Several of our warehouse customers still push Euro pallet loads (1,200 × 800 mm) between stations by hand truck. I want a low driverless carrier that takes the load on its back and turns on the spot. Plan on 100 a year. It carries 500 kg on the level and 400 kg on 2 degree ramps, at 1.0 m/s, with the load's centre up to 100 mm off the middle. Keep it within 1,500 mm long, 1,050 wide and 360 high, and under 400 kg. It should run an 8-hour shift, at about 300 W on average, and recharge in three hours. Our dock gives 20 A at up to 58.4 V through three contacts, 69 mm apart and 133 mm above the floor.

The floors are dry but worn: 2 mm high or low under any one wheel, 5 mm steps, 20 mm gaps, and some open dock edges it must not drive over. IP20 will do. People walk among these machines, so work to ISO 3691-4, including someone lying on the floor. Our lift and conveyor tops bolt to fifteen M5 threads, three across at 350 mm and five along at 275 mm. They need 48 V 20 A, 24 V 2 A, Ethernet and a stop circuit. A fitter must be able to change the battery or a drive on site.

I'd like the whole machine built for under 20,000 dollars, with any tooling paid off in three years. We're a normal machine builder: milling, turning, printing, sheet metal and welding in house or next door, and the usual suppliers for castings, mouldings, extrusions, forgings, rubber, coating, circuit boards and harnesses.

**Design reasoning**

**What the load and the floor ask**

I allow 350 kg for the robot, so 850 kg rolls. Starting at 0.5 m/s² takes 425 N, and rolling at 2% takes 167 N. On 200 mm wheels that is 30 N m at each of two driven wheels. The ramp is worse: with 400 kg, 257 N of slope, 147 N of rolling and 375 N of acceleration make 39 N m. A 5 mm step is the peak. A wheel of 100 mm radius has a lever of √(100² − 95²) = 31 mm there, and at about 2.2 kN that is 69 N m.

Stopping at 1.5 m/s² takes 1,275 N through the driven tyres, so the weight on them matters as much as the torque.

**Keeping weight on the driven wheels**

Two driven wheels at mid-length and four castors turn on the spot with two motors. Steered drive modules would need four motors and slewing bearings to add sideways travel, which nobody asked for. The cost aim rules them out.

Six wheels on a rigid frame won't do. If a tyre yields 1 mm for 3 kN, it sinks 0.6 mm under 1.7 kN, and a 2 mm dip leaves it hanging. Drive wheels pressed down by their own springs lose too. To carry 44% of 850 kg, the springs must push with 3.7 kN, but the empty robot weighs only 3.4 kN. Set to half the empty weight, they would need a friction of 0.74 to stop a full load.

So each side gets two rockers. The front one has a castor 200 mm ahead of its pivot and the drive wheel 280 mm behind it. The rear one has a castor 160 mm behind its pivot, and its nose presses on the front rocker's tail through a sprung link. The load now shares itself out. About 90 kg is running gear, so 760 kg rests on the pivots. With the load central, each front pivot carries 1,990 N and each rear one 1,745 N. The link takes 1,745 × 160/395 = 707 N. The drive wheel takes (1,990 × 200 + 707 × 565)/480 = 1,660 N, plus its drive's own weight. That keeps over two fifths of the total on the driven wheels, and braking needs a friction of about 0.35.

The link is a bought coil-over damper of 80 N/mm with 40 N of preload. It closes (707 − 40)/80 = 8 mm of its 20 mm stroke, and about 15 mm with the load 100 mm to the rear and to one side and the castor trailing. Rubber stops limit the front rocker to 2 degrees each way, 10 mm at the wheel.

**Drives in line across the body**

I buy complete wheel drives: a 750 W, 48 V servo of 2.4 N m, a 25:1 planetary gearbox, a brake and a safety encoder. The output is 2.4 × 25 × 0.94 = 56 N m rated and 110 N m peak. At 1.0 m/s the motor turns at 2,390 rpm, below its 3,000. The brake holds 3.2 × 25 = 80 N m. The wheel bearings are rated at 700 kg and see about 225 kg.

Each drive reaches 252 mm inward from the rocker's outer face. The two motors end 76 mm apart, so no angle gearbox is needed. All that lies behind the drive's flange passes through its 100 mm seat, so the unit comes out sideways through an arch in the side frame.

The rockers are 15 mm S355 plate, laser-cut, with bored seats. Each turns in two bronze bushes on a stub shaft of 42CrMo4. With the load 100 mm forward and 100 mm sideways, a front stub carries 3.0 kN. Wheel and castor stand outboard, the castor most when it trails that way, so this acts up to 113 mm from the stub's shoulder. With shocks doubled, and 1.5 kN of side force at the floor, the moment is 6.0 × 113 + 1.5 × 100 = 830 N m. On 30 mm that is 310 MPa, against a yield of about 650 MPa. This leaves out the notch at the shoulder, which the model draws sharp. It needs a fillet, whose radius and fatigue strength must be worked out before release.

**A frame cut from plate**

At 100 a year a cast frame would need patterns, and a bolted one many machined joints. I weld laser-cut S235 plate, mostly 10 mm, with tabs and slots that locate it. Two long walls carry the deck between the pivots. Even with the payload as a point in the middle and 100 mm to one side, a wall sees 540 N m. Above the gearbox opening it is 142 mm high, so the stress is 540,000/(10 × 142²/6) = 16 MPa. That is little, but a stub also bends the wall sideways with about 0.5 kN m, between floor and shelf. The thickness is there for that, and it costs mass. The stress round the pads is still to be calculated.

Welding would not aim the stubs well enough, so their pads are faced and bored afterwards, those of one side in one set-up. Long tools reach them through windows in the side frames. This needs a portal mill.

The deck is two plates of 5 mm S355. Under the pallet's middle skid it spans 410 mm. A third of 500 kg over 1,200 mm is 1.4 N/mm, which gives 34 MPa away from the hatch. The hatch lies under that skid and is the weakest section, so the deck and ledge there have yet to be worked out. The battery lies under the rear half alone. The tops' M5 threads are in the deck, and four M8 threads in the frame take heavier anchors or lifting eyes. Panels are 1.5 mm sheet with one lip.

**Seeing from the corners**

A pallet nearly fills the deck, so the sensors go outside the body. Covers at the corners stand 48 mm out from the panels. A safety scanner just outside each of two opposite corners sees 270 degrees, so two cover all four sides. Scanners set into the faces would each see 180 degrees at most, and I would need four.

The scan plane is 187 mm up: 11 mm above the lower covers and 13 mm below the top of a 200 mm lying test piece. Stopping from 1.0 m/s takes 333 mm plus 120 mm of delay; with 250 mm of allowances the field is 700 mm long. Shims under the scanners level the beam. Smaller scanners on the other corners only warn. Each corner also has a floor sensor for dock edges. Dome lidars navigate, and two cameras look ahead.

There are 400 lower covers a year and 200 of each upper kind. With tools spread over three years I estimate 29 to 52 dollars each moulded, against 78 to 102 printed. The cost aim decides for moulded PC-ABS, drafted for the tool, with side holes drilled in a jig. The lids and stop-button hoods on top are printed in nylon and painted, which saves two more tools.

**Power and wiring**

Eight hours at 300 W is 2,400 Wh. A 51.2 V, 50 Ah LiFePO4 pack would hold 2,560 Wh, but ageing soon takes that margin. So I buy 60 Ah, or 3,072 Wh. The pack sits low behind the motors and, at about 31 kg, is lifted out by two people with a handle each. A full battery can't take braking energy, so each servo drive has a 3.3 ohm resistor: 63²/3.3 = 1,200 W, against 1,275 N × 1.0 m/s / 2 = 640 W. Contactors keep the charging pads dead off the dock.

Servo drives, converters and computer stand on side shelves that roof the wheel wells. The safety controller and boards share a tray, tested before it goes in. Most cables pass the plates through trimmed windows or grommets, and motor leads hang in loops to the rockers.

**Putting it together**

The frame is welded, machined and coated. Rockers are built on the bench, slid in from below on the stubs' pilots and screwed from inside the walls. Wheel drives and wheels follow through the arches, then electrics, battery, sensors, corner covers, panels and deck. For service, the rear deck half comes off for the battery. For a drive, deck, battery and side panel come off. A deck bar leaves only 50 mm free above the motors, so their plugs are reached through windows in the cross plate. Then wheel and unit come out sideways.

**Check against the brief**

- Size: met, just inside 1,340 × 940 × 320 mm, with 1,500 × 1,050 × 360 allowed.
- Mass: not shown yet. I estimate about 372 kg against 400, which is too close for an estimate, so the bought parts' masses are to be confirmed and the first robot weighed. The frame is about half of it. That is 22 kg over my allowance and raises the loaded robot's forces by under 3%, which their margins take.
- Payload, ramp, speed: met. With those 22 kg, 39 × 772/750 = 40 N m is needed of 56 rated. A load 100 mm to one side moves the whole centre by 52 mm, and the nearer wheel then needs 40 × (1 + 52/340) = 46 N m.
- Turning on the spot: met, as the driven wheels stand at mid-length and all castors swivel freely.
- Pallet: met, though its corners overhang the deck's clipped corners by 15 mm.
- 5 mm step: met for torque, with 69 of 110 N m at a driven wheel and about 75 when two loaded castors climb together. The driven tyres' grip is to be tested. 20 mm gap: met, a 100 mm castor sinks 1 mm.
- Uneven floor: I estimate that all wheels stay down with 3 mm under any castor. To be tested, as the lightest wheel keeps little load when the robot is empty.
- Shift: 3,072/300 = 10.2 hours from a new battery, and at 80% of its capacity, 2,458 Wh still last 8.2 hours. A 50 Ah pack, about 5 kg lighter, would last 8.5 hours, but only new and run flat. To be tested, and the 60 Ah pack's size to be checked with the maker, as walls, posts and strap leave no room for a bigger case.
- Charging: 60 Ah at 20 A is 3.0 hours. But the electronics draw about 110 W meanwhile, or 2 A, so the pack takes back a shift's 47 Ah in 47/18 = 2.6 hours. If it was run flat, it needs 3.3 and misses the three hours. The buyer is to be asked whether that case counts; if so, the dock must give at least 22 A, and its 25 A fuse in the robot must be a size larger. The taper at the end is to be tested.
- Dock and tops: met for contacts (69 mm apart, 133 mm up), threads (fifteen M5 at 350 × 275 mm), Ethernet and stop circuit. The tops' supplies have fuses of 25 A and 3 A. In steady use at 80%, fuses of 20 A and 2 A would give just 16 A and 1.6 A. The 48 V wires are 4 mm² with insulation for 120 °C, to match. Both supplies are to be tested at full load.
- IP20: missed at the gearboxes. The gaps behind the corner posts are 11 mm, drains 6 and vents 4, all below the 12.5 mm probe. But the rubber skirt round a gearbox has a 98 mm hole, and the gap there can open to 13 mm at the end of the travel. A 90 mm hole would leave 13 − 4 = 9 mm, but the gearbox measures 96 mm, so the rubber would always stand bent, by 3 mm all round. How its tongues must be cut to follow the gearbox up and down, and to let the motor through, is to be worked out and tried. The model below still has the larger hole, and can't be released with it. Probe test to be done.
- ISO 3691-4: missed. Load pitches the frame and may lift the far end of the field to 196 mm, only 4 below the test piece's top. That is too little on a worn floor, so the safety scanners and the lower covers' roofs must come down; how far is to be worked out with the floor sensors beneath them. The model below doesn't have this yet, and can't be released without it. The rest of the standard is to be tested.
- Dock edges: at 1.0 m/s a far beam, which meets the floor 497 mm ahead of a trailing castor, slows the robot to 0.3 m/s within 400. The down beam leads that castor by 171 mm, and from 0.3 m/s the robot stops within 90. Just after reversing, the castor leads and that margin is gone. The beam then leads by only 171 − 2 × 45 = 81 mm, so the safety controller holds the robot to 0.1 m/s for the first 300 mm, nearly seven times the castors' trail, in which they swing round. At that speed, 30 mm to tell an edge from a gap, 12 of delay and 3 of braking make 45. To be tested at all three speeds.
- Site service: met for the battery, by two people and with the rear deck half off. Changing a drive is to be tested, as the motors' plugs are hard to reach.
- Cost: not costed. Two motors, untooled plate and moulded covers serve it, but parts, work and the tools' share over 300 robots must be priced against the 20,000 dollars before release.
- Cooling: the vents leave only part of each fan's bore open. To be tested.

design.py (build123d, millimetres) builds the pieces and their assembly, and ends with product, the parts list, where each made piece names the folder of its shop programs. Its other words: bodies: what moves as one, the first standing still; joins: how the copies of a body hold; joints: a tree, each at 0 in the pose drawn; stops: copies that meet at the end of a range; loops: pins that close a linkage; couples: gears, screws, belts and cables; rolls: how it runs on the floor; springs: their two ends; cables: drawn only; order: each copy with the way it comes from, and how far; show: about six seconds of the product at work; along: threaded on before the wire is fixed; bends: pressed aside as the other moves; carries: the load of its use; yearly: how many are made in a year; spec: the ratings, loads, sizes and flows of such a product; drives: what moves each axis; tools: tool points with their payload; unit: two parts of one bought reducer or screw. Part 1 of 4:

FILE: design.py
import math
from functools import cache

from build123d import *


LOW = (Align.CENTER, Align.CENTER, Align.MIN)
HIGH = (Align.CENTER, Align.CENTER, Align.MAX)
SIDES = (1, -1)  # right, left
CLEAR = {3: 3.4, 4: 4.5, 5: 5.5, 6: 6.6, 8: 9, 10: 11}  # clearance holes, ISO 273 medium
PITCH = {3: 0.5, 4: 0.7, 5: 0.8, 6: 1, 8: 1.25, 10: 1.5, 12: 1.75}  # ISO 261 coarse
KEY_SIZE = {3: 2, 4: 2.5, 5: 3, 6: 4, 8: 5, 10: 6, 12: 8}  # hexagon sockets
SINK = 2.24  # head of ISO 10642, in thread diameters
SLIP = 0.04  # a running or locating fit, off the shaft
LEAD = 1  # lead-in chamfers


def pair(x, y):
    return [(x, y), (-x, y)]


def four(x, y):
    return [(x, y), (-x, y), (-x, -y), (x, -y)]


def ring(d, count, start=0):
    turns = [math.radians(start + 360 * k / count) for k in range(count)]
    return [(d / 2 * math.cos(a), d / 2 * math.sin(a)) for a in turns]


def grid(across, rows, pitch, row_pitch=0):
    return [((i - (across - 1) / 2) * pitch, (j - (rows - 1) / 2) * row_pitch) for j in range(rows) for i in range(across)]


def about(centre, points):
    return [(centre[0] + x, centre[1] + y) for x, y in points]


# ---------------------------------------------------------------- body
LENGTH, WIDTH, HEIGHT = 1340, 940, 320
BODY_X, BODY_Y = 420, 620  # half width and half length over the panels
POD_OUT = 48  # the pods stand this far out from the panels
SKIN, THIN, PLATE = 1.5, 5, 10  # sheet thicknesses
FACE_X, FACE_Y = BODY_X - SKIN, BODY_Y - SKIN  # outside of the frame
INNER_X, INNER_Y = FACE_X - PLATE, FACE_Y - PLATE
DECK_Z = HEIGHT - THIN
GAP = 0.5  # round hatches, inserts and seams

# ---------------------------------------------------------------- deck
DECK_X, DECK_Y, DECK_CLIP, DECK_SEAM = 411, 611, 43, 24
NOTCH_X, NOTCH_Y, NOTCH_W = 275, 599, 28
LIFT_THREAD = 8  # in the frame, under the notches: for four swivel lifting eyes of 300 kg, or the anchor screws of a top module
DECK_THREAD = 5
DECK_SIDE_X, DECK_END_Y = 394, 594
DECK_SIDE_YS = (-521, -260, 0, 83, 304, 525)
DECK_END_XS = (-317, -106, 106, 317)
DECK_MIDDLE = pair(45, -13) + pair(45, 70)
DECK_SCREWS = [p for y in DECK_SIDE_YS for p in pair(DECK_SIDE_X, y)] + [(x, s * DECK_END_Y) for s in SIDES for x in DECK_END_XS] + DECK_MIDDLE
MODULE_THREAD, MODULE_HOLES = 5, grid(3, 5, 350, 275)  # for top modules, under a Euro pallet of 1200 x 800; flush set screws blank them against spills
TOP_HATCH, TOP_HATCH_Y, TOP_HATCH_R = (184, 156), -106, 6
TOP_HATCH_SCREW = (85, 48)
LEDGE, LEDGE_OPENING = (-107, 107, -93, 82), (154, 126)  # a frame under the hatch, seal-welded all round to the deck
SEAL_INSET, SEAL_GROOVE, SEAL_STRIP = 2.5, (3, 1.4), (2.5, 2)  # width and height; the hatch lies on steel and squeezes the sponge by 30%

# ---------------------------------------------------------------- panels
PANEL_LOW, PANEL_TOP, PANEL_LIP = 42, DECK_Z - GAP, 10.5
PANEL_END = 112  # from the body's corner
PANEL_THREAD, PANEL_HIGH_Z, PANEL_LOW_Z = 4, 304, 55
END_SCREWS = pair(277, PANEL_HIGH_Z) + pair(216, PANEL_HIGH_Z) + pair(277, PANEL_LOW_Z) + pair(131, PANEL_LOW_Z)
SIDE_SCREWS = pair(480, PANEL_HIGH_Z) + [(-151, PANEL_HIGH_Z), (245, PANEL_HIGH_Z)] + pair(251, PANEL_LOW_Z)
SHORT_HATCH, SHORT_HATCH_AT = (116, 61), (-228, 267)
LONG_HATCH, LONG_HATCH_AT = (210, 64), (0, 272.5)
HATCH_EDGE, HATCH_R = 11, 2  # screws from the lower corners
SHORT_HATCH_SCREWS = pair(SHORT_HATCH[0] / 2 - HATCH_EDGE, HATCH_EDGE - SHORT_HATCH[1] / 2)
LONG_HATCH_SCREWS = pair(LONG_HATCH[0] / 2 - HATCH_EDGE, HATCH_EDGE - LONG_HATCH[1] / 2)
HATCH_SCREWS = about(SHORT_HATCH_AT, SHORT_HATCH_SCREWS) + about(LONG_HATCH_AT, LONG_HATCH_SCREWS)
VENT_AT, VENT_D, VENT_PITCH, VENT_ROWS, VENT_COUNT = (443, 267), 4, 6.6, 7, 13
VENTS = [(VENT_AT[0] + x, VENT_AT[1] + (j - VENT_ROWS // 2) * VENT_PITCH * math.sin(math.radians(60)))
         for j in range(VENT_ROWS) for x, _ in grid(VENT_COUNT - (j + 1) % 2, 1, VENT_PITCH)]

# ---------------------------------------------------------------- front fittings
PROUD = 2  # bezel and pad holder, in front of the panel
THROUGH = PROUD + SKIN + PLATE  # from their faces to the back of the end plate
BEZEL, BEZEL_Z, BEZEL_R, BEZEL_OPENING = (99, 47), 262.5, 6, (78, 23)
BEZEL_LIP, BEZEL_FLANGE, BEZEL_SCREWS = 3, (130, 47, 4), pair(57.5, 0)
PANE, PANE_R = (84, 29, 3), 3.5
LENS_D, LENS_OUT = 5, 6.5  # barrel of the docking camera, and its tip in front of the bezel
CAMERA_H, CAMERA_EAR, CAMERA_HOOD = 22, 4, 8
OVAL, OVAL_Z, OVAL_T, OVAL_RIM = (76, 23), 200.5, 2, 3
DEPTH_CAMERA, DEPTH_SCREWS = (90, 25, 25), pair(52, 0)
HOLDER, HOLDER_Z, HOLDER_R = (214, 56), 133, 8
HOLDER_FLANGE, HOLDER_SCREWS = (250, 56, 10), four(116, 18)
PAD, PAD_R, PAD_PLAY, PAD_MOUTH = (63, 43, 12), 5, 0.3, 1
PADS = [(-69, 1.5), (0, 6.5), (69, 1.5)]  # place, and depth behind the holder's face
PAD_THREAD, PAD_TAP, PAD_DRILL = 5, 7.5, 9
PAD_SLEEVE, PAD_HOLES = (5.3, 8, 10), (8.2, CLEAR[PAD_THREAD], 8.2)  # brass sleeves take the outer pads' current and clamping force through the holder
LUG, SENSE_LUG = (10, 26, 1, 5.6), (9.5, 22, 0.8, 3.4)  # ring terminals: ring, length, thickness, barrel

# ---------------------------------------------------------------- running gear
# Each side has two rockers, joined by a sprung link. The front one carries a castor and the drive wheel, the rear one a castor.
# So the frame stands on four pivots, and the drive wheels follow the floor with over two fifths of the weight on them.
# The two links take up the floor's twist: with 3 mm under any castor all six wheels stay down, empty or loaded.
TRACK, WHEEL_D, WHEEL_W, TREAD, CROWN = 680, 200, 60, 8, 0.6
AXLE_Z, WHEEL_X = WHEEL_D / 2, TRACK / 2
WHEEL_WEB, WHEEL_CAVITY, WHEEL_PILOT, WHEEL_BOLTS = 12, 160, 40, ring(68, 6, 30)
ROCKER_X, ROCKER_T = 275, 15
RATIO, MOTOR_TORQUE, BRAKE_TORQUE, GEAR_EFFICIENCY = 25, 2.4, 3.2, 0.94
GEAR_X = ROCKER_X + ROCKER_T  # the wheel drive bolts on from outside: all that lies behind its flange passes through its seat
GEAR_FLANGE, GEAR_PILOT, GEAR_BODY, GEAR_BOLTS = (138, 10), 100, 96, ring(120, 6)
GEAR_L, ADAPTER_L, MOTOR_L, MOTOR_W, MOTOR_CLIP = 80, 30, 142, 80, 14
MOTOR_BORE, MOTOR_SHAFT, MOTOR_TAIL, MAGNET_D = 74, 17, 12, 41
MOTOR_Z = -GEAR_L - ADAPTER_L  # the motor's flange, from that of the gearbox
STATOR_Z, STATOR_L = MOTOR_Z - 76, 58
BRAKE_Z, BRAKE_L, ENCODER_L = MOTOR_Z - 116, 28, 18
FRONT_BEARING, TAIL_BEARING = (MOTOR_SHAFT, 40, 12), (MOTOR_TAIL, 28, 8)  # 6203, 6001
MOTOR_SOCKETS, MOTOR_SOCKET_SUNK = [MOTOR_Z - z for z in (25, 55, 80, 130)], 2  # power, brake, the drive's feedback, safety encoder
CONE_D, CUP_D, BEARING_T, CUP_W = 40, 68, 19, 14.5  # ISO 355, 32008
SEAL_D, SEAL_OD, SEAL_W = 50, 72, 8  # DIN 3760
NUT_D, NUT_T = 58, 9  # sizes of KM 8
HUB_D, HUB_L = 90, 56  # the gearbox's nose, inside the wheel
SHOULDER_Z, SHOULDER_W, SHOULDER_D = 23, 5, 60  # between the cups
OUTPUT_FLANGE, OUTPUT_PILOT_L = (86, 10), 6
OUTPUT_Z = WHEEL_X + WHEEL_W / 2 - WHEEL_WEB - GEAR_X

CASTOR_X, CASTOR_Y, CASTOR_H, CASTOR_TRAIL = 275, 480, 140, 45
CASTOR_D, CASTOR_W, CASTOR_CROWN, CASTOR_GAP, CASTOR_AXLE, CASTOR_NUT = 100, 38, 3, 14, 15, (22, 6)
CASTOR_PLATE, CASTOR_BOLTS, CASTOR_RACE = (100, 115, 12), four(35, 42.5), (70, 8)

PIVOT_YS, PIVOT_D, ROCK = (-280, 320), 30, 2  # front and rear; the front rocker's swing gives the drive wheel 10 each way
BUSH = (38, 30, 46, 4)  # ISO 2795: outside, length, flange and its thickness
BUSH_PRESS, RUBBER_PRESS = 0.06, 0.3  # oversize as sold: bushes s7; seals
FLOAT = 0.3  # end play at each end of a boss, between the shoulder and the cap of its own shaft
BOSS_D, BOSS_L, BOSS_FLANGE, BOSS_FLANGE_T, BOSS_BOLTS = 50, 80, 80, 10, ring(66, 4, 45)
STUB_FLANGE, STUB_SHOULDER, STUB_PILOT_L, STUB_BOLTS = (80, 10), (46, 12), 6, ring(62, 4, 45)  # each pivot shaft is a stub, flanged to a pad on a long wall
STUB_PAD, BAR_WAY = (90, 8), 34
CAP_D, PIVOT_THREAD, PIVOT_TAP, PIVOT_DRILL = 46, 10, 24, 30
ROCKER_TOP, ROCKER_BELLY, ROCKER_KNEE, ROCKER_HEAD, ROCKER_EYE = 193.5, 50, (405, 352), 69, 20
REAR_TIP_Z = 178  # the rear rocker tapers, to clear the shelf with its link closed
FIXTURE_HOLES = ([(-380, 165), (-200, 80), (-110, 165), (-110, 80)], [(130, 170), (200, 125), (250, 165), (390, 165)])  # front and rear rocker, on the mill
LINK_Y, LINK_ZS = 85, (52, 174)  # each link is a coil-over damper with ball eyes, which bear 5 degrees of misalignment
LINK_RATE, LINK_STROKE, LINK_SAG = 80, 20, 3
LINK_EYE, LINK_BALL, LINK_NECK = (30, 7), (18, 10), 14  # ISO 12240-1, GE 12
LINK_SPRING, LINK_SEATS, LINK_SEAT_T, LINK_TUBE, LINK_ROD = (24, 35), (28, 95), 5, 22, 8
LINK_THREAD, LINK_HOLE, LINK_SPACER = 12, 12.2, (20, 15)  # each ball is clamped to its rocker over a spacer
LINK_X = ROCKER_X - LINK_SPACER[1] - LINK_BALL[1] / 2
BUFFER_D, BUFFER_H, BUFFER_THREAD, BUFFER_STUD, BUFFER_ARM = 30, 15, 8, 20, 170
BUFFERS = about((ROCKER_X + ROCKER_T / 2, PIVOT_YS[0]), [(0, s * BUFFER_ARM) for s in SIDES])

# ---------------------------------------------------------------- frame
BELLY = 30
FLOOR_Z = BELLY + PLATE
FRAME_LOW, FRAME_TOP, FRAME_END = 44, 311, 58  # outer plates; they end this far from the body's corner
RAIL_W, RAIL_T = 40, 8
RAIL_Z = DECK_Z - RAIL_T
SIDE_RAIL_L, END_RAIL_L = 1130, 730
BRIDGE_Y = (-20, 90)
WALL_X = 205  # inner faces of the long walls
BAY_X = WALL_X + PLATE
TUNNEL_Y, TUNNEL_TOP, TUNNEL_MOUTH = 60, 165, 54  # the motors' bay between the floors, and its mouths in the long walls
DRAIN_D, DRAINS = 6, grid(3, 1, 150)  # in the belly plate
SKIRT, SKIRT_T, SKIRT_HOLE, SKIRT_SCREWS = (68, 175), 2, GEAR_BODY + 2, pair(61, -45) + pair(61, 50)  # half width and top of the rubber that shuts each mouth
SKIRT_SLIT, SKIRT_SLITS = (120, 2), range(50, 131, 20)  # its tongues bend aside as the gearbox rises and falls
BULKHEAD_YS = (-385, -75, 75, 385)
RIB_Y = BULKHEAD_YS[-1]
ARCH_Y, ARCH_Z = RIB_Y + PLATE / 2, CASTOR_H + PLATE
TONGUE_X, TONGUE_Y = 165, 585
WELL_X, WELL_TOP, WELL_L = TONGUE_X - THIN, 157, INNER_Y - ARCH_Y - GAP  # walls between the castors and the electrics on the tongues
SILL_W = 35  # shuts the gap between a tongue and its end plate
TAB, TAB_LEAD, TAB_SLOT = 36, 2, (12, 36.4)  # a slot takes plate up to the 10.9 of EN 10029; the welding fixture sets it across
BULKHEAD_TABS, RIB_TAB, WALL_TAB = (90, 180), 265, 230
WINDOW_R = 12
SHELF_Z, SHELF_Y = 215, INNER_Y - GAP  # the shelves roof the wheel wells
SHELF_NOTCH, SHELF_CLIP = (100, 6.5), 58  # round the corner posts; the gap of 11 behind a post passes an M8 plug, but not the 12.5 ball of IP20
SHELF_TOP = SHELF_Z + THIN
RISER_U = -85  # where a scanner's lead rises through the shelf, on the corner's diagonal
RISERS = [(BODY_X + RISER_U / math.sqrt(2), s * (BODY_Y + RISER_U / math.sqrt(2))) for s in SIDES]
WAY_Z = (232, 294)  # cable ways in walls, ribs and bulkheads
WALL_WAYS = [(105, 362), (408, 560)]
RIB_WAY = (240, 365)
BULKHEAD_WAY, BULKHEAD_WINDOW = (-180, 180, 210, WAY_Z[1]), (20, 150, 62, 190)
TRIM_T, TRIM_LIP = 1.5, 3  # edge trim round every cable way
WALL_TIES = about((0, 190), grid(12, 2, 100, 2 * PLATE))  # pairs of holes for cable ties
SHELF_TIE_D, SHELF_TIES = 6.5, about((226, 0), grid(1, 12, 0, 100)) + about((380, 0), grid(1, 10, 0, 100))  # holes for push-mount ties
SIDE_WINDOWS, SIDE_WINDOW_Z = [(-390, -135), (135, 390)], (65, 200)  # they also pass the tools that machine the pivot pads
WHEEL_ARCH = (115, 206)  # half width and height: a wheel comes out sideways
END_WINDOW = (238, 312, 80, 282)
STUB_X = BAY_X + STUB_PAD[1]
BOSS_X = STUB_X + STUB_SHOULDER[1] + FLOAT + BUSH[3]
STUB_L = STUB_SHOULDER[1] + BOSS_L + 2 * (BUSH[3] + FLOAT)
BOSS_SEAT_Z = ROCKER_X - BOSS_X

# ---------------------------------------------------------------- pods: u points out along the corner's diagonal, v across it
POD_WALL, POD_PLAY, POD_HEEL = 3, 0.3, 5.5
POD_DRAFT, LOWER_DRAFT, UPPER_DRAFT, FLANGE_T = 1, 0.5, 0.75, 3.5  # for the moulds
FLANGE_R = 3
POD_ROOT, POD_FACET, POD_MOUTH, POD_SCREW = 110, 67, 56, 88  # along the body's faces, from its corner
LOWER_R, UPPER_R, KNEE_R = 45, 55, 6
LOWER_Z, UPPER_Z = (57, 176), (215, 272)
LOWER_FLANGE, UPPER_FLANGE = (44, 190), (191, 314)
LOWER_SCREWS, UPPER_SCREWS = (52, 181), (205, 300)
LIMITER, LIMITER_HEAD, LIMITER_LS = (4.3, 6.5), (9, 0.8), (2.5, 3.5)  # steel sleeves as long as the flanges are thick: the screws clamp steel, not plastic
CHIN_U, CHIN_ANGLE = -48, 23
UPPER_EDGE = 2
SCANNER_SLOT, SCANNER_MOUTH = 60, 60  # in the roof; and from the corner to the flanges under it, which pass a safety scanner
NOSE_A, NOSE_Z, NOSE_SLIT = 20, 256, 1.5
LID_REAR, LID_TAIL, LID_LUG = -46, 35, (10, 7)
LID_NOSE_SCREW, LID_FACET_SCREW = (26, 251), (14, 260)  # along the wall, height
ROOF = [(-90, 276.5), (-10, UPPER_Z[1])]
ROOF_END_Z, HOOD_REAR, HOOD_CREASE, HOOD_W, HOOD_ANGLE, HOOD_TOE = 263, (-41, 314), (8, 292), 82, 30, 235
HOOD_SCREWS, HOOD_SUNK, HOOD_BLEND = [(0, 50), (-25, 50)], 1, 1.5
PILLAR_D, PILLAR_CORE, PILLAR_HOLE_L, PILLAR_FLOOR = 10, 6.2, 6.5, 2  # under the hood
STOP_DOWN, STOP_HOLE, STOP_NECK = 20.5, 22.3, 22  # IEC 60947-5-1
PANEL_KEY = (3.2, 24.1)  # the same standard's recess against turning: width, and size across it and the hole
STOP_COLLAR, STOP_HEAD, STOP_RISE, STOP_TRAVEL, STOP_DEEP, STOP_FLUTES = (40, 10), (37, 17), 32, 4, 47, 30
INSERT = (4, 4)  # M3 heat-set insert: outside, length
POST_WEB, POST_TOE, POST_R = 60, 95, 5
BRACKET_T, BRACKET_R, BRACKET_W, BRACKET_NOSE, BRACKET_LEG, BRACKET_SCREWS = 3, 4, 56, 27, 36, pair(18, -24)
SENSOR_SCREWS, LIDAR_SCREWS = four(20, 20), four(24, 18)
SENSOR_U = -3.5  # area scanners and domes stand a little inside the body's corners
SCANNER_Z, SCANNER_BASE, SCANNER_CONE = 140, (50, 32), (48, 41, 38)
SAFE_U, SAFE_Z = 3, 126  # the safety scanners, in the stop pods, stand outside the flanges' faces: each has 270 degrees clear
SAFE_BODY, SAFE_NOSE, SAFE_CLIP, SAFE_R, SAFE_SCREWS = (80, 44), 35, 26, 10, four(18, 18)
SAFE_COLLAR, SAFE_WINDOW, SAFE_CAP = (50, 8), (46, 42, 17), 17
SAFE_PLANE = SAFE_BODY[1] + SAFE_COLLAR[1] + SAFE_WINDOW[2] / 2  # the beam passes just over the lower cover, to meet a lying person (ISO 3691-4)
SAFE_SHIM = (4, 8, 0.5)  # DIN 988, at each screw of a safety scanner; chosen from 0.1 to 0.9 thick to level its beam
SAFE_FOOT = SAFE_Z + SAFE_SHIM[2]
LIDAR_Z, LIDAR_BASE, LIDAR_COLLAR, DOME_D, DOME_TOP = 238, (65, 30, 10), (55, 5), 47, 300
GROMMET, GROMMET_ZS = (25, 10, 30, 2), (157, 258)  # hole, bore, flange and its thickness; the hole passes an M12 plug, and the bush is slit to go on its lead
SHELF_GROMMET = (25, 6.2, 30, 2)  # the same, closed round a scanner's lead
SMALL_GROMMET = (16, 12, 20, 2)  # the bore passes an SMA plug
SLEEVE = (9, 13)  # where a sensor's own lead leaves it
FLOOR_SENSOR_W, FLOOR_SENSOR_U, FLOOR_SENSOR_Z, FLOOR_SENSOR_SCREWS = 58, -10, (49, 74), pair(18, 80)
FLOOR_EYE, FLOOR_EYE_U, FLOOR_EYE_Z, FLOOR_PANE = 8, -20, 65, (16, 14)  # a lens underneath, and one in a window of each side
FLOOR_DIP = 12  # the side lenses look along and across the robot, so far below level
FLOOR_WAY, COAX_WAY, WAY_D = (-18, 62), (18, 234), SMALL_GROMMET[0]  # cable holes in the corner post
CLIP_D, CLIP_T, CLIP_W, CLIP_ARM, CLIP_ZS = 4, 1.2, 10, 10, (91, 178)  # P-clips that hold the floor sensor's lead to the post
CLIP_SCREWS = [(FLOOR_WAY[0] + CLIP_ARM, z) for z in CLIP_ZS]
ANTENNA_ALONG, ANTENNA_BASE, ANTENNA_D, ANTENNA_TOP, SMA = 36, (14, 30), (10, 7), 306, 6.35

# ---------------------------------------------------------------- equipment
BATTERY, BATTERY_Y, BATTERY_POLES = (372, 240, 178), 235, [(125, 95), (-100, -95), (-150, -95)]  # plus, minus, data
HANDLE_X, HANDLE_L, HANDLE_H, HANDLE_D = 130, 130, 45, 12
CRADLE_T, CRADLE_L, CRADLE_LIP, CRADLE_FLARE = THIN, 280, 35, 8  # the lips lean out, to guide the battery in and take up its tolerance
CRADLE_SCREWS = four(150, 130)
STRAP, STRAP_POST_D, STRAP_POST_L, STRAP_PLAY = (40, CRADLE_L), 16, 185, 0.8  # the strap is screwed down on two posts, which are also the battery's end stops
STRAP_SCREWS = [(0, s * ((BATTERY[1] + STRAP_POST_D) / 2 + STRAP_PLAY)) for s in SIDES]
STRAP_PAD = (40, 200, 10)  # free size; squeezed to 7, it presses with about 500 N
BATTERY_Z = FLOOR_Z + CRADLE_T
TRAY, TRAY_Y, TRAY_LIP, TRAY_POSTS, STANDOFF_L = (300, 280), -230, 20, four(128, 128), 130
TRAY_Z = FLOOR_Z + STANDOFF_L
TRAY_TOP = TRAY_Z + BRACKET_T
BOARD, BOARD_T, BOARD_R, BOARD_HOLES, BOARD_LIFT, BOARD_PLUG = (130, 90), 1.6, 3, four(60, 40), 8, 7
POWER_BOARD_AT, MOTION_BOARD_AT = (75, -280, 90), (-55, -160, 0)
POWER_PLUGS, MOTION_PLUGS = grid(4, 2, 26, 70)[1:], about((21, -35), grid(2, 1, 42)) + about((0, 35), grid(3, 1, 21))
CLINCH = (5.4, 7.9, 2, 0.9)  # M4: shank, body, its height, shank's length
STANDOFF_D = 4.2
EAR, EAR_T, SOCKET, SOCKET_Z = 10, 2, (12, 10), 25  # bought cases: mounting ears and keyed sockets
#        length, width, height; sockets on top; sockets along the side
DRIVE = ((110, 80, 36), grid(4, 1, 25), [33, 11, -11, -33])
RESISTOR = ((165, 40, 20), [(60, 0)], [])
BLOCK = ((160, 90, 30), grid(6, 3, 26, 30), [])
FUSE = ((130, 40, 25), grid(4, 1, 30), [])
CONVERTER_24 = ((160, 98, 38), [], [-45, -15, 15, 45])
CONVERTER_12 = ((96, 98, 38), [], [-20, 0, 20])
COMPUTER = ((210, 110, 60), [], [-75, -45, -15, 15, 45, 75])
NETWORK = ((190, 56, 30), grid(9, 1, 20), [])
RADIO, RADIO_JACKS = ((70, 80, 28), [(-20, 0)], []), [(0, 0), (20, 0)]
SAFETY = ((140, 100, 60), grid(5, 4, 28, 25), [-42, -14, 14, 42])
MODULE_PORT = ((120, 40, 70), [(0, 0)], [-36, -18, 0, 18, 36])
#           x, y, angle
DRIVES_AT = [(s * 305, -175, s * 90) for s in SIDES]
RESISTORS_AT = [(s * 80, -230, 90) for s in SIDES]  # on the 10 mm floor, which takes their heat
BLOCK_AT, FUSE_AT = (-70, -510, 0), (33, 440, 0)
CONVERTER_24_AT, CONVERTER_12_AT = (300, 235, 90), (300, -305, 90)
COMPUTER_AT, NETWORK_AT, RADIO_AT = (-298, 250, -90), (-330, 30, 90), (-290, -310, -90)
SAFETY_AT, MODULE_PORT_AT = (-55, -290, 0), (60, -150, -90)
CONTACTOR, CONTACTOR_SCREWS, CONTACTOR_POLES = (46, 58), pair(32, 0), [(-12, 0), (12, 0), (0, 15)]  # in, out, coil
FRONT_CONTACTORS_AT = [(95, y, 0) for y in (-540, -480, -420)]  # two in series for the drives, and one in the minus pad's lead
REAR_CONTACTOR_AT = (115, 500, 0)  # in the plus pad's lead, at the battery's end
SPEAKER, SPEAKER_AT, SPEAKER_SCREWS, SPEAKER_HOLES = (66, 33, 61, 45), (-80, 470), four(26.5, 26.5), [(0, 0)] + ring(40, 6)
EARTH_AT = (-180, -250)  # the floor is masked bare under the terminal
FAN, FAN_BORE, FAN_HUB, FAN_BLADES, FAN_SCREWS = (60, 25, 4), 57, 31, 7, four(25, 25)
GUARD_WIRE, GUARD_RINGS = 1.6, (56, 42, 28, 14)
CONTROLS = grid(4, 1, 52)  # main switch, reset key, service port and charging socket, in the rear end plate
SWITCH_BODY, RING_NUT = (40, 40), (29, 6)


# ================================================================ sketch and feature helpers
def span(x0, x1, y0, y1, radius=0, mode=Mode.ADD):
    with Locations(((x0 + x1) / 2, (y0 + y1) / 2)):
        if radius:
            RectangleRounded(abs(x1 - x0), abs(y1 - y0), radius, mode=mode)
        else:
            Rectangle(abs(x1 - x0), abs(y1 - y0), mode=mode)


def window(x0, x1, y0, y1, radius=WINDOW_R):
    span(x0, x1, y0, y1, radius, Mode.SUBTRACT)


def opening(centre, size, radius, play=GAP):
    with Locations(centre):
        RectangleRounded(size[0] + 2 * play, size[1] + 2 * play, radius + play, mode=Mode.SUBTRACT)


def tabs(x0, x1, z):
    """A strip that ends in a tab each way, with lead-in chamfers."""
    low, high = z - TAB / 2, z + TAB / 2
    Polygon((x0, low + TAB_LEAD), (x0 + TAB_LEAD, low), (x1 - TAB_LEAD, low), (x1, low + TAB_LEAD),
            (x1, high - TAB_LEAD), (x1 - TAB_LEAD, high), (x0 + TAB_LEAD, high), (x0, high - TAB_LEAD), align=None)


def tab_slots(centres):
    with Locations(*centres):
        Rectangle(*TAB_SLOT, mode=Mode.SUBTRACT)


def holes(points, d):
    with Locations(*points):
        Hole(d / 2)


def seat(centre, d):
    """An H7 bore through a plate, with a lead-in at each face."""
    holes([centre], d)
    chamfer([e for e in edges(Select.LAST).filter_by(GeomType.CIRCLE) if abs(e.radius - d / 2) < 0.01], LEAD)


def sunk_holes(places, thread, depth=None):
    with Locations(*places):
        CounterSinkHole(CLEAR[thread] / 2, SINK * thread / 2, depth, counter_sink_angle=90)


def rod(d, z0, z1, mode=Mode.ADD, at=((0, 0),)):
    with Locations(*[(x, y, min(z0, z1)) for x, y in at]):
        Cylinder(d / 2, abs(z1 - z0), align=LOW, mode=mode)


def block(length, width, z0, z1, radius=0, mode=Mode.ADD):
    with BuildSketch(Plane.XY.offset(z0)) as slab:
        span(-length / 2, length / 2, -width / 2, width / 2, radius)
    extrude(slab.sketch, amount=z1 - z0, mode=mode)


def panel_key(places, z0, z1, play=0, mode=Mode.ADD):
    """The key of a unit for a 22 mm panel hole, or its recess."""
    width, across = PANEL_KEY
    with Locations(*places), Locations((0, 0, z0)):
        Box(width - play, across - STOP_HOLE / 2 - play, z1 - z0, align=(Align.CENTER, Align.MIN, Align.MIN), mode=mode)


def flat(point):
    return point.X, point.Y


def near(vertices, *points):
    return [v for v in vertices if any(math.hypot(v.X - x, v.Y - y) < 1e-3 for x, y in points)]


def half_section(profile):
    """A turned piece's section from (diameter, z) corners, on the plane through its axis."""
    with BuildSketch(Plane.XZ) as section:
        Polygon(*[(d / 2, z) for d, z in profile], align=None)
    return section.sketch


def angle_section(corners, thickness, radius, plane):
    """The section of bent sheet whose outer face runs through the corners, with the metal on their left."""
    ways = [(Vector(b) - Vector(a)).normalized() for a, b in zip(corners, corners[1:])]
    lefts = [Vector(-w.Y, w.X) for w in ways]
    shifts = [lefts[0], *[(a + b) / (1 + a.dot(b)) for a, b in zip(lefts, lefts[1:])], lefts[-1]]
    inner = [tuple(Vector(c) + s * thickness)[:2] for c, s in zip(corners, shifts)]
    with BuildSketch(plane) as section:
        Polygon(*corners, *inner[::-1], align=None)
        fillet(near(section.vertices(), *corners[1:-1]), radius + thickness)
        fillet(near(section.vertices(), *inner[1:-1]), radius)
    return section.sketch


def spot(at, z=0):
    return Pos(at[0], at[1], z) * Rot(0, 0, at[2])


def turned_to(at, points):
    return [tuple((spot(at) * Pos(*p)).position)[:2] for p in points]


def ears(case):
    length, width, _ = case[0]
    return four(length / 2 - EAR, width / 2 + EAR / 2)


def ears_of(*units):
    return [p for at, case in units for p in turned_to(at, ears(case))]


# ================================================================ frame
FLOOR_UNITS = ears_of((BLOCK_AT, BLOCK), *[(at, RESISTOR) for at in RESISTORS_AT]) + [p for at in FRONT_CONTACTORS_AT for p in turned_to(at, CONTACTOR_SCREWS)]
REAR_UNITS = ears_of((FUSE_AT, FUSE)) + turned_to(REAR_CONTACTOR_AT, CONTACTOR_SCREWS)
RIGHT_UNITS = ears_of((DRIVES_AT[0], DRIVE), (CONVERTER_24_AT, CONVERTER_24), (CONVERTER_12_AT, CONVERTER_12))
LEFT_UNITS = ears_of((DRIVES_AT[1], DRIVE), (COMPUTER_AT, COMPUTER), (NETWORK_AT, NETWORK), (RADIO_AT, RADIO))
TRAY_UNITS = ears_of((SAFETY_AT, SAFETY), (MODULE_PORT_AT, MODULE_PORT))
TRAY_BOARDS = turned_to(POWER_BOARD_AT, BOARD_HOLES) + turned_to(MOTION_BOARD_AT, BOARD_HOLES)
WALL_BOLTS = [p for y in PIVOT_YS for p in about((y, AXLE_Z), STUB_BOLTS)]
POD_HOLES = lambda half: [p for z in LOWER_SCREWS + UPPER_SCREWS for p in pair(half - POD_SCREW, z)]

# Tapped holes, by thread
FRONT_FLOOR_TAPS = {4: FLOOR_UNITS, 5: [EARTH_AT], 6: about((0, TRAY_Y), TRAY_POSTS)}
REAR_FLOOR_TAPS = {3: about(SPEAKER_AT, SPEAKER_SCREWS), 4: REAR_UNITS, 6: about((0, BATTERY_Y), CRADLE_SCREWS), 8: about((0, BATTERY_Y), STRAP_SCREWS)}
END_TAPS = {4: END_SCREWS + POD_HOLES(BODY_X) + about((0, BEZEL_Z), BEZEL_SCREWS) + about((0, OVAL_Z), DEPTH_SCREWS), 5: about((0, HOLDER_Z), HOLDER_SCREWS)}
SIDE_TAPS = {4: SIDE_SCREWS + HATCH_SCREWS + POD_HOLES(BODY_Y) + about(VENT_AT, FAN_SCREWS)}
RIGHT_SHELF_TAPS, LEFT_SHELF_TAPS = {4: RIGHT_UNITS}, {4: LEFT_UNITS}
SIDE_RAIL_TAPS = {DECK_THREAD: [(y, INNER_X - RAIL_W / 2 - DECK_SIDE_X) for y in DECK_SIDE_YS]}
END_RAIL_TAPS = {DECK_THREAD: [(x, DECK_END_Y - INNER_Y + RAIL_W / 2) for x in DECK_END_XS], LIFT_THREAD: pair(NOTCH_X, NOTCH_Y - INNER_Y + RAIL_W / 2)}
BRIDGE_TAPS = {DECK_THREAD: DECK_MIDDLE}
WALL_TAPS = {4: about((0, AXLE_Z), SKIRT_SCREWS)}
LEDGE_TAPS = {3: four(*TOP_HATCH_SCREW)}
POST_TAPS = {4: CLIP_SCREWS, 5: [p for z in (SAFE_Z, SCANNER_Z, LIDAR_Z) for p in about((0, z), BRACKET_SCREWS)] + FLOOR_SENSOR_SCREWS}


def tapped(taps):
    for thread, points in taps.items():
        holes(points, thread)


def floor_outline(way):
    with BuildSketch() as outline:
        span(-BAY_X, BAY_X, way * TUNNEL_Y, way * ARCH_Y)
        span(-TONGUE_X, TONGUE_X, way * ARCH_Y, way * TONGUE_Y)
        fillet(near(outline.vertices(), *pair(TONGUE_X, way * ARCH_Y), *pair(TONGUE_X, way * TONGUE_Y)), WINDOW_R)
    return outline.sketch


@cache
def make_front_floor():
    with BuildPart() as floor:
        extrude(floor_outline(-1), amount=PLATE)
        tapped(FRONT_FLOOR_TAPS)
    return floor.part


@cache
def make_rear_floor():
    with BuildPart() as floor:
        extrude(floor_outline(1), amount=PLATE)
        holes(about(SPEAKER_AT, SPEAKER_HOLES), PLATE)  # sound holes
        tapped(REAR_FLOOR_TAPS)
    return floor.part


@cache
def make_long_wall():
    with BuildPart() as wall:
        with BuildSketch() as outline:
            span(-INNER_Y, INNER_Y, FLOOR_Z, DECK_Z)
            tabs(-FACE_Y, FACE_Y, WALL_TAB)
            window(-TUNNEL_MOUTH, TUNNEL_MOUTH, 0, TUNNEL_TOP, 2 * WINDOW_R)
            window(*BRIDGE_Y, RAIL_Z, HEIGHT, 0)
            for s in SIDES:
                window(s * ARCH_Y, s * LENGTH, 0, ARCH_Z)
                window(s * (INNER_Y - RAIL_W), s * LENGTH, RAIL_Z, HEIGHT, 0)
                for y0, y1 in WALL_WAYS:
                    window(s * y0, s * y1, *WAY_Z)
            tab_slots([(y, z) for y in BULKHEAD_YS for z in BULKHEAD_TABS] + pair(RIB_Y, RIB_TAB))
        extrude(amount=PLATE)
        holes([(y, AXLE_Z) for y in PIVOT_YS], BAR_WAY)
        holes(WALL_BOLTS, CLEAR[8])
        holes(WALL_TIES, PLATE)
        tapped(WALL_TAPS)
    return wall.part


@cache
def make_pivot_pad():  # z = 0 lies on the long wall
    with BuildPart() as pad:
        rod(STUB_PAD[0], 0, STUB_PAD[1])
        Hole(PIVOT_D / 2)
        chamfer(pad.edges().group_by(Axis.Z)[-1].sort_by(SortBy.LENGTH)[0], LEAD)
        holes(STUB_BOLTS, CLEAR[8])
    return pad.part


@cache
def make_belly_plate():
    with BuildPart() as plate:
        block(2 * BAY_X, 2 * TUNNEL_Y, 0, THIN)
        holes(DRAINS, DRAIN_D)
    return plate.part


WELL_SECTION = ([(WALL_X, WELL_TOP), (WELL_X, WELL_TOP), (WELL_X, FLOOR_Z)], THIN, THIN, Plane.XZ)


@cache
def make_well_wall():
    with BuildPart() as wall:
        extrude(angle_section(*WELL_SECTION), amount=WELL_L / 2, both=True)
    return wall.part


@cache
def make_sill():
    with BuildPart() as bar:
        Box(2 * (WELL_X - GAP), SILL_W, THIN, align=LOW)
    return bar.part


@cache
def make_motor_skirt():  # the axle is its origin
    reach, width = SKIRT_SLIT
    with BuildPart() as skirt:
        with BuildSketch():
            span(-SKIRT[0], SKIRT[0], BELLY - AXLE_Z, SKIRT[1] - AXLE_Z, HATCH_R)
            Circle(SKIRT_HOLE / 2, mode=Mode.SUBTRACT)
            for turn in SKIRT_SLITS:
                SlotOverall(reach, width, rotation=turn, mode=Mode.SUBTRACT)
        extrude(amount=SKIRT_T)
        holes(SKIRT_SCREWS, CLEAR[4])
    return skirt.part


@cache
def make_skirt_clamp():
    with BuildPart() as clamp:
        with BuildSketch():
            span(-SKIRT[0], SKIRT[0], FLOOR_Z - AXLE_Z, SKIRT[1] - AXLE_Z, HATCH_R)
            window(-TUNNEL_MOUTH, TUNNEL_MOUTH, -AXLE_Z, TUNNEL_TOP - AXLE_Z, 2 * WINDOW_R)
        extrude(amount=SKIN)
        holes(SKIRT_SCREWS, CLEAR[4])
    return clamp.part


@cache
def make_bulkhead():
    x0, x1, z0, z1 = BULKHEAD_WINDOW
    with BuildPart() as plate:
        with BuildSketch():
            span(-WALL_X, WALL_X, FLOOR_Z, RAIL_Z)
            for z in BULKHEAD_TABS:
                tabs(-BAY_X, BAY_X, z)
            window(*BULKHEAD_WAY)
            for s in SIDES:
                window(s * x0, s * x1, z0, z1)
        extrude(amount=PLATE)
    return plate.part


@cache
def make_rib():
    with BuildPart() as rib:
        with BuildSketch():
            span(BAY_X, INNER_X, SHELF_TOP, RAIL_Z)
            tabs(WALL_X, FACE_X, RIB_TAB)
            window(*RIB_WAY, *WAY_Z)
        extrude(amount=PLATE)
    return rib.part


@cache
def make_end_plate():
    x0, x1, z0, z1 = END_WINDOW
    with BuildPart() as plate:
        with BuildSketch():
            span(FRAME_END - BODY_X, BODY_X - FRAME_END, FRAME_LOW, FRAME_TOP, HATCH_R)
            tab_slots(pair(WALL_X + PLATE / 2, WALL_TAB))
            opening((0, BEZEL_Z), BEZEL, BEZEL_R)
            opening((0, HOLDER_Z), HOLDER, 0)
            with Locations((0, OVAL_Z)):
                SlotOverall(OVAL[0] - 2 * OVAL_RIM, OVAL[1] - 2 * OVAL_RIM, mode=Mode.SUBTRACT)
            for s in SIDES:
                window(s * x0, s * x1, z0, z1)
        extrude(amount=PLATE)
        tapped(END_TAPS)
    return plate.part


@cache
def make_side_frame():
    with BuildPart() as plate:
        with BuildSketch():
            span(FRAME_END - BODY_Y, BODY_Y - FRAME_END, FRAME_LOW, FRAME_TOP, HATCH_R)
            tab_slots(pair(RIB_Y, RIB_TAB))
            for y0, y1 in SIDE_WINDOWS:
                window(y0, y1, *SIDE_WINDOW_Z)
            window(-WHEEL_ARCH[0], WHEEL_ARCH[0], 0, WHEEL_ARCH[1], WHEEL_W)
            for centre, (length, height) in ((SHORT_HATCH_AT, SHORT_HATCH), (LONG_HATCH_AT, LONG_HATCH)):
                opening(centre, (length - 4 * HATCH_EDGE + 6, height - HATCH_EDGE), THIN, 0)
            with Locations(VENT_AT):
                Circle(FAN_BORE / 2, mode=Mode.SUBTRACT)
        extrude(amount=PLATE)
        tapped(SIDE_TAPS)
    return plate.part


def shelf(side, taps):
    along, deep = SHELF_NOTCH
    with BuildPart() as plate:
        with BuildSketch() as outline:
            span(side * BAY_X, side * (BODY_X - along), -SHELF_Y, SHELF_Y)
            span(side * BAY_X, side * INNER_X, along - BODY_Y, BODY_Y - along)
            span(side * BAY_X, side * (INNER_X - deep), deep - INNER_Y, INNER_Y - deep)
            chamfer(near(outline.vertices(), *four(INNER_X - deep, INNER_Y - deep)), SHELF_CLIP)
        extrude(amount=THIN)
        holes([(side * x, y) for x, y in RISERS], SHELF_GROMMET[0])
        holes([(side * x, y) for x, y in BUFFERS], CLEAR[BUFFER_THREAD])
        holes([(side * x, y) for x, y in SHELF_TIES], SHELF_TIE_D)
        tapped(taps)
    return plate.part


@cache
def make_right_shelf():
    return shelf(1, RIGHT_SHELF_TAPS)


@cache
def make_left_shelf():
    return shelf(-1, LEFT_SHELF_TAPS)


def edge_trim(x0, x1, y0, y1):
    """A U-section strip, pressed on all round a window in 10 mm plate."""
    length, height = x1 - x0, y1 - y0
    with BuildPart() as trim:
        for low in (-TRIM_T, PLATE):
            block(length + 2 * TRIM_LIP, height + 2 * TRIM_LIP, low, low + TRIM_T, WINDOW_R + TRIM_LIP)
        block(length, height, 0, PLATE, WINDOW_R)
        block(length - 2 * TRIM_T, height - 2 * TRIM_T, -TRIM_T, PLATE + TRIM_T, WINDOW_R - TRIM_T, Mode.SUBTRACT)
    return trim.part


TRIMS = {"Bulkhead trim": BULKHEAD_WAY, "Long trim": (*WALL_WAYS[0], *WAY_Z), "Short trim": (*WALL_WAYS[1], *WAY_Z), "Rib trim": (*RIB_WAY, *WAY_Z)}


@cache
def make_bulkhead_trim():
    return edge_trim(*TRIMS["Bulkhead trim"])


@cache
def make_long_trim():
    return edge_trim(*TRIMS["Long trim"])


@cache
def make_short_trim():
    return edge_trim(*TRIMS["Short trim"])


@cache
def make_rib_trim():
    return edge_trim(*TRIMS["Rib trim"])


def uv(along, out, side=1):
    """A point of a pod, so far along a face of the body from its corner and so far out from that face."""
    return ((out - along) / math.sqrt(2), side * (along + out) / math.sqrt(2))


POST_U = uv(POST_WEB, -SKIN - PLATE)[0]
POST_FACE = Plane((POST_U, 0, 0), (0, 1, 0), (1, 0, 0))
POST_WAYS = [FLOOR_WAY, COAX_WAY]
POST_CORNERS = [uv(along, -SKIN - PLATE, side) for along, side in ((POST_TOE, -1), (POST_WEB, -1), (POST_WEB, 1), (POST_TOE, 1))]
POST_SECTION = (POST_CORNERS, THIN, POST_R, Plane.XY.offset(FRAME_LOW))


@cache
def make_corner_post():
    with BuildPart() as post:
        extrude(angle_section(*POST_SECTION), amount=RAIL_Z - FRAME_LOW)
        with Locations(POST_FACE):
            holes([(0, z) for z in GROMMET_ZS], GROMMET[0])
            holes(POST_WAYS, WAY_D)
            tapped(POST_TAPS)
    return post.part


def rail(length, taps):
    with BuildPart() as bar:
        Box(length, RAIL_W, RAIL_T, align=LOW)
        tapped(taps)
    return bar.part


@cache
def make_side_rail():
    return rail(SIDE_RAIL_L, SIDE_RAIL_TAPS)


@cache
def make_end_rail():
    return rail(END_RAIL_L, END_RAIL_TAPS)


@cache
def make_bridge():
    with BuildPart() as plate:
        with BuildSketch():
            span(RAIL_W - INNER_X, INNER_X - RAIL_W, *BRIDGE_Y)
        extrude(amount=RAIL_T)
        holes([p for p in MODULE_HOLES if BRIDGE_Y[0] < p[1] < BRIDGE_Y[1]], PLATE)
        tapped(BRIDGE_TAPS)
    return plate.part


# ================================================================ deck and panels
def on_deck(points, way):
    return [(x, y) for x, y in points if (y - DECK_SEAM) * way > 0]

def deck(way):
    with BuildPart() as plate:
        with BuildSketch() as outline:
            span(-DECK_X, DECK_X, DECK_SEAM + way * GAP / 2, way * DECK_Y)
            chamfer(near(outline.vertices(), *pair(DECK_X, way * DECK_Y)), DECK_CLIP)
            with Locations(*pair(NOTCH_X, way * (NOTCH_Y + NOTCH_W))):
                SlotCenterToCenter(2 * NOTCH_W, NOTCH_W, rotation=90, mode=Mode.SUBTRACT)
            if way < 0:
                opening((0, TOP_HATCH_Y), TOP_HATCH, TOP_HATCH_R, 2 * GAP)
        extrude(amount=THIN)
        holes(on_deck(MODULE_HOLES, way), MODULE_THREAD)
        sunk_holes([(x, y, THIN) for x, y in on_deck(DECK_SCREWS, way)], DECK_THREAD)
    return plate.part


@cache
def make_front_deck():
    return deck(-1)


@cache
def make_rear_deck():
    return deck(1)


@cache
def make_deck_hatch():
    with BuildPart() as hatch:
        with BuildSketch():
            RectangleRounded(*TOP_HATCH, TOP_HATCH_R)
        extrude(amount=THIN)
        sunk_holes([(x, y, THIN) for x, y in four(*TOP_HATCH_SCREW)], 3)
    return hatch.part


def seal_band(width, z):
    """A closed band of that width, under the edge of the hatch."""
    with BuildSketch(Plane.XY.offset(z)) as band:
        for inset, mode in ((SEAL_INSET - width / 2, Mode.ADD), (SEAL_INSET + width / 2, Mode.SUBTRACT)):
            RectangleRounded(TOP_HATCH[0] - 2 * inset, TOP_HATCH[1] - 2 * inset, TOP_HATCH_R - inset, mode=mode)
    return band.sketch


@cache
def make_hatch_ledge():
    with BuildPart() as ledge:
        with BuildSketch():
            span(*LEDGE, TOP_HATCH_R)
            opening((0, 0), LEDGE_OPENING, TOP_HATCH_R, 0)
        extrude(amount=THIN)
        extrude(seal_band(SEAL_GROOVE[0], THIN), amount=-SEAL_GROOVE[1], mode=Mode.SUBTRACT)
        tapped(LEDGE_TAPS)
    return ledge.part


@cache
def make_hatch_seal():  # at its free height
    with BuildPart() as seal:
        extrude(seal_band(SEAL_STRIP[0], 0), amount=SEAL_STRIP[1])
    return seal.part


PANEL_SECTION = ([(PANEL_TOP, SKIN - PANEL_LIP), (PANEL_TOP, SKIN), (PANEL_LOW, SKIN)], SKIN, SKIN, Plane.YZ)


def holder_outline(play=0):
    with BuildSketch() as outline:
        Rectangle(HOLDER[0] + 2 * play, HOLDER[1] + 2 * play)
        fillet(outline.vertices().group_by(Axis.Y)[0], HOLDER_R + play)
    return outline.sketch


@cache
def make_front_panel():
    with BuildPart() as panel:
        extrude(angle_section(*PANEL_SECTION), amount=BODY_X - PANEL_END, both=True)
        with BuildSketch():
            with Locations((0, BEZEL_Z)):
                RectangleRounded(BEZEL[0] + 2 * GAP, BEZEL[1] + 2 * GAP, BEZEL_R + GAP)
            with Locations((0, OVAL_Z)):
                SlotOverall(OVAL[0] + 2 * GAP, OVAL[1] + 2 * GAP)
            with Locations((0, HOLDER_Z)):
                add(holder_outline(GAP))
        extrude(amount=SKIN, mode=Mode.SUBTRACT)
        holes(END_SCREWS, CLEAR[PANEL_THREAD])
    return panel.part


@cache
def make_rear_panel():
    with BuildPart() as panel:
        extrude(angle_section(*PANEL_SECTION), amount=BODY_X - PANEL_END, both=True)
        extrude(holder_outline(GAP).moved(Pos(0, HOLDER_Z)), amount=SKIN, mode=Mode.SUBTRACT)
        holes(END_SCREWS, CLEAR[PANEL_THREAD])
    return panel.part


@cache
def make_side_panel():
    with BuildPart() as panel:
        extrude(angle_section(*PANEL_SECTION), amount=BODY_Y - PANEL_END, both=True)
        with BuildSketch():
            for (y, z), (length, height) in ((SHORT_HATCH_AT, SHORT_HATCH), (LONG_HATCH_AT, LONG_HATCH)):
                span(y - length / 2 - GAP, y + length / 2 + GAP, z - height / 2 - 3 * GAP, z + height / 2 + GAP, HATCH_R)
            with Locations(*VENTS):
                Circle(VENT_D / 2)
        extrude(amount=SKIN, mode=Mode.SUBTRACT)
        holes(SIDE_SCREWS, CLEAR[PANEL_THREAD])
    return panel.part


def side_hatch(size, screws):
    with BuildPart() as hatch:
        with BuildSketch():
            RectangleRounded(*size, HATCH_R)
        extrude(amount=SKIN)
        holes(screws, CLEAR[PANEL_THREAD])
    return hatch.part


@cache
def make_short_hatch():
    return side_hatch(SHORT_HATCH, SHORT_HATCH_SCREWS)


@cache
def make_long_hatch():
    return side_hatch(LONG_HATCH, LONG_HATCH_SCREWS)


# ================================================================ front fittings: z = 0 is the back of the end plate
EDGE = 0.8  # chamfer round bezel and holder
PANE_Z = THROUGH - BEZEL_LIP - PANE[2]


@cache
def make_pad_holder():
    with BuildPart() as holder:
        extrude(holder_outline(), amount=THROUGH)
        chamfer(holder.edges().group_by(Axis.Z)[-1], EDGE)
        block(*HOLDER_FLANGE[:2], -HOLDER_FLANGE[2], 0)
        for x, depth in PADS:
            with BuildSketch(Plane.XY.offset(THROUGH)):
                with Locations((x, 0)):
                    RectangleRounded(PAD[0] + 2 * PAD_PLAY, PAD[1] + 2 * PAD_PLAY, PAD_R + PAD_PLAY)
            extrude(amount=-depth - PAD[2], mode=Mode.SUBTRACT)
        chamfer([e for mouth in holder.faces().sort_by(Axis.Z)[-1].inner_wires() for e in mouth.edges()], PAD_MOUTH)
        for (x, _), d in zip(PADS, PAD_HOLES):
            holes([(x, 0)], d)
        holes(HOLDER_SCREWS, CLEAR[PAD_THREAD])
    return holder.part


@cache
def make_charging_pad():
    with BuildPart() as pad:
        block(*PAD[:2], 0, PAD[2], PAD_R)
        chamfer(pad.edges().group_by(Axis.Z)[-1], GAP)
        rod(PAD_THREAD, 0, PAD_TAP, Mode.SUBTRACT)
        rod(PAD_THREAD - PITCH[PAD_THREAD], 0, PAD_DRILL, Mode.SUBTRACT)
    return pad.part


@cache
def make_camera_bezel():
    with BuildPart() as bezel:
        block(*BEZEL, 0, THROUGH, BEZEL_R)
        chamfer(bezel.edges().group_by(Axis.Z)[-1], EDGE)
        block(*BEZEL_FLANGE[:2], -BEZEL_FLANGE[2], 0)
        block(PANE[0] + GAP, PANE[1] + GAP, -BEZEL_FLANGE[2], THROUGH - BEZEL_LIP, PANE_R, Mode.SUBTRACT)
        block(*BEZEL_OPENING, 0, THROUGH, HATCH_R, Mode.SUBTRACT)
        holes(BEZEL_SCREWS, CLEAR[4])
    return bezel.part


@cache
def make_camera_window():
    with BuildPart() as pane:
        block(*PANE[:2], 0, PANE[2], PANE_R)
        Hole((LENS_D + GAP) / 2)
    return pane.part


@cache
def make_oval_window():
    with BuildPart() as pane:
        with BuildSketch():
            SlotOverall(*OVAL)
        extrude(amount=OVAL_T)
    return pane.part


def socket(place):
    """A keyed socket on a bought unit."""
    with Locations(place):
        Cylinder(SOCKET[0] / 2, SOCKET[1], align=LOW)
        with Locations((SOCKET[0] / 2, 0)):
            Box(2, 3, SOCKET[1], align=LOW)


BACK = Rot(180, 0, 0)
CAMERA_SOCKET = Pos(0, 0, -CAMERA_H) * BACK
DEPTH_SOCKET = Pos(0, 0, -DEPTH_CAMERA[2]) * BACK


@cache
def make_docking_camera():
    with BuildPart() as camera:
        block(*PANE[:2], -CAMERA_H, PANE_Z, PANE_R)
        block(*BEZEL_OPENING, PANE_Z - CAMERA_HOOD, PANE_Z, HATCH_R, Mode.SUBTRACT)
        block(BEZEL_FLANGE[0], PANE[1], -BEZEL_FLANGE[2] - CAMERA_EAR, -BEZEL_FLANGE[2], PANE_R)
        holes(BEZEL_SCREWS, CLEAR[4])
        rod(LENS_D, PANE_Z - CAMERA_HOOD, THROUGH + LENS_OUT - 1)
        socket(CAMERA_SOCKET)
    return camera.part


@cache
def make_camera_lens():
    with BuildPart() as lens:
        rod(LENS_D, THROUGH + LENS_OUT - 1, THROUGH + LENS_OUT)
        fillet(lens.edges().group_by(Axis.Z)[-1], GAP)
    return lens.part


@cache
def make_depth_camera():
    length, height, depth = DEPTH_CAMERA
    with BuildPart() as camera:
        block(length, height, -depth, 0, height / 2 - 1)
        block(2 * DEPTH_SCREWS[0][0] + EAR, height - EAR, -EAR_T, 0, HATCH_R)
        holes(DEPTH_SCREWS, CLEAR[4])
        rod(EAR, -1, 0, Mode.SUBTRACT, grid(3, 1, height))  # two imagers and the projector
        socket(DEPTH_SOCKET)
    return camera.part


def ring_terminal(d, length, t, barrel):
    with BuildPart() as lug:
        with BuildSketch():
            Circle(d / 2)
            span(-barrel / 2, barrel / 2, 0, length / 2)
        extrude(amount=t)
        with Locations(Pos(0, d - 1, barrel / 2) * Rot(-90, 0, 0)):
            Cylinder(barrel / 2, length - 1.5 * d + 1, align=LOW)
        Hole(2.65)
    return lug.part


@cache
def make_ring_terminal():
    return ring_terminal(*LUG)


@cache
def make_sense_terminal():
    return ring_terminal(*SENSE_LUG)


@cache
def make_pad_sleeve():
    return annulus(*PAD_SLEEVE[:2], -PAD_SLEEVE[2], 0)


# ================================================================ pods
FAR = 2 * POD_ROOT
FLANGE_OUT = FLANGE_T - SKIN
HEEL, KNEE = Vector(uv(POD_ROOT, POD_HEEL)), Vector(uv(POD_FACET, POD_OUT))


def mirrored(half):
    return [*half, *[(u, -v) for u, v in half[::-1]]]


def lean(height, draft=POD_DRAFT):
    return abs(height) * math.tan(math.radians(draft))


def pod_body(radius, wide_z, narrow_z, inset=0):
    """A pod's drafted outer body, or one so far inside it. It runs on past the flanges."""
    tip, rear = (POD_OUT * math.sqrt(2), 0), HEEL + (HEEL - KNEE) / 2
    with BuildPart() as body:
        with BuildSketch(Plane.XY.offset(wide_z)) as plan:
            Polygon(tip, *mirrored([flat(KNEE), flat(rear)]), align=None)
            fillet(near(plan.vertices(), tip), radius)
            fillet(near(plan.vertices(), *mirrored([flat(KNEE)])), KNEE_R)
            if inset:
                offset(amount=-inset, kind=Kind.INTERSECTION)
        extrude(amount=narrow_z - wide_z, taper=POD_DRAFT)
    return body.part


def pod_back(low, high, front=(uv(POD_MOUTH, -SKIN),), out=-SKIN):
    """What lies behind a pod's flanges."""
    corner = uv(POD_ROOT, 2 * POD_HEEL)
    with BuildPart() as back:
        with BuildSketch(Plane.XY.offset(low)):
            Polygon(*mirrored([*front, uv(POD_ROOT, out), corner, (-FAR, corner[1])]), align=None)
        extrude(amount=high - low)
    return back.part


def pod_flanges(low, high, thickest, draft):
    """Both flanges of a pod, drafted up and down from where they are thickest."""
    mouth, root = POD_MOUTH + GAP, POD_ROOT + THIN
    with BuildPart() as flanges:
        with BuildSketch(Plane.XY.offset(thickest)) as section:
            Polygon(uv(mouth, -PLATE), uv(mouth, FLANGE_OUT), uv(root, FLANGE_OUT), uv(root, -PLATE), align=None)
        for z in (low, high):
            extrude(section.sketch, amount=z - thickest, taper=draft)
        ends = flanges.edges().group_by(Axis.Z)
        fillet([end.sort_by(Axis.Y)[0] for end in (ends[0], ends[-1])], FLANGE_R)
        mirror(about=Plane.XZ)
    return flanges.part


def scanner_way():
    """What is cut from both flanges of a lower pod, under its roof."""
    with BuildPart() as way:
        with BuildSketch(Plane.XY.offset(LOWER_Z[1] - POD_WALL)):
            Polygon(uv(POD_MOUTH - THIN, -PLATE), uv(POD_MOUTH - THIN, FLANGE_T), uv(SCANNER_MOUTH, FLANGE_T), uv(SCANNER_MOUTH, -PLATE), align=None)
        extrude(amount=LOWER_Z[1] - LOWER_FLANGE[0], dir=(0, 0, -1), taper=-POD_DRAFT)
        mirror(about=Plane.XZ)
    return way.part


def pod_face(side, along, out, z):
    """A place on or before a face of the body, with its z axis pointing out of that face."""
    return Location(Plane((*uv(along, out, side), z), (0, 0, 1), (1, side, 0)))


def facet(side, along, z):
    """A place on the short facet of an upper pod, so far from its heel."""
    way = (KNEE - HEEL).normalized()
    u, v, _ = HEEL + way * along
    return Location(Plane((u, side * v, z), (0, 0, 1), (-way.Y, side * way.X, 0))) * Pos(0, 0, -lean(HEIGHT - z))


def side_holes(places, d):
    with Locations(*places):
        Cylinder(d / 2, 2 * FLANGE_T + 1, mode=Mode.SUBTRACT)


LOWER_ROOF, UPPER_FLOOR = LOWER_Z[1] - POD_WALL / 2, UPPER_Z[0] + POD_WALL / 2
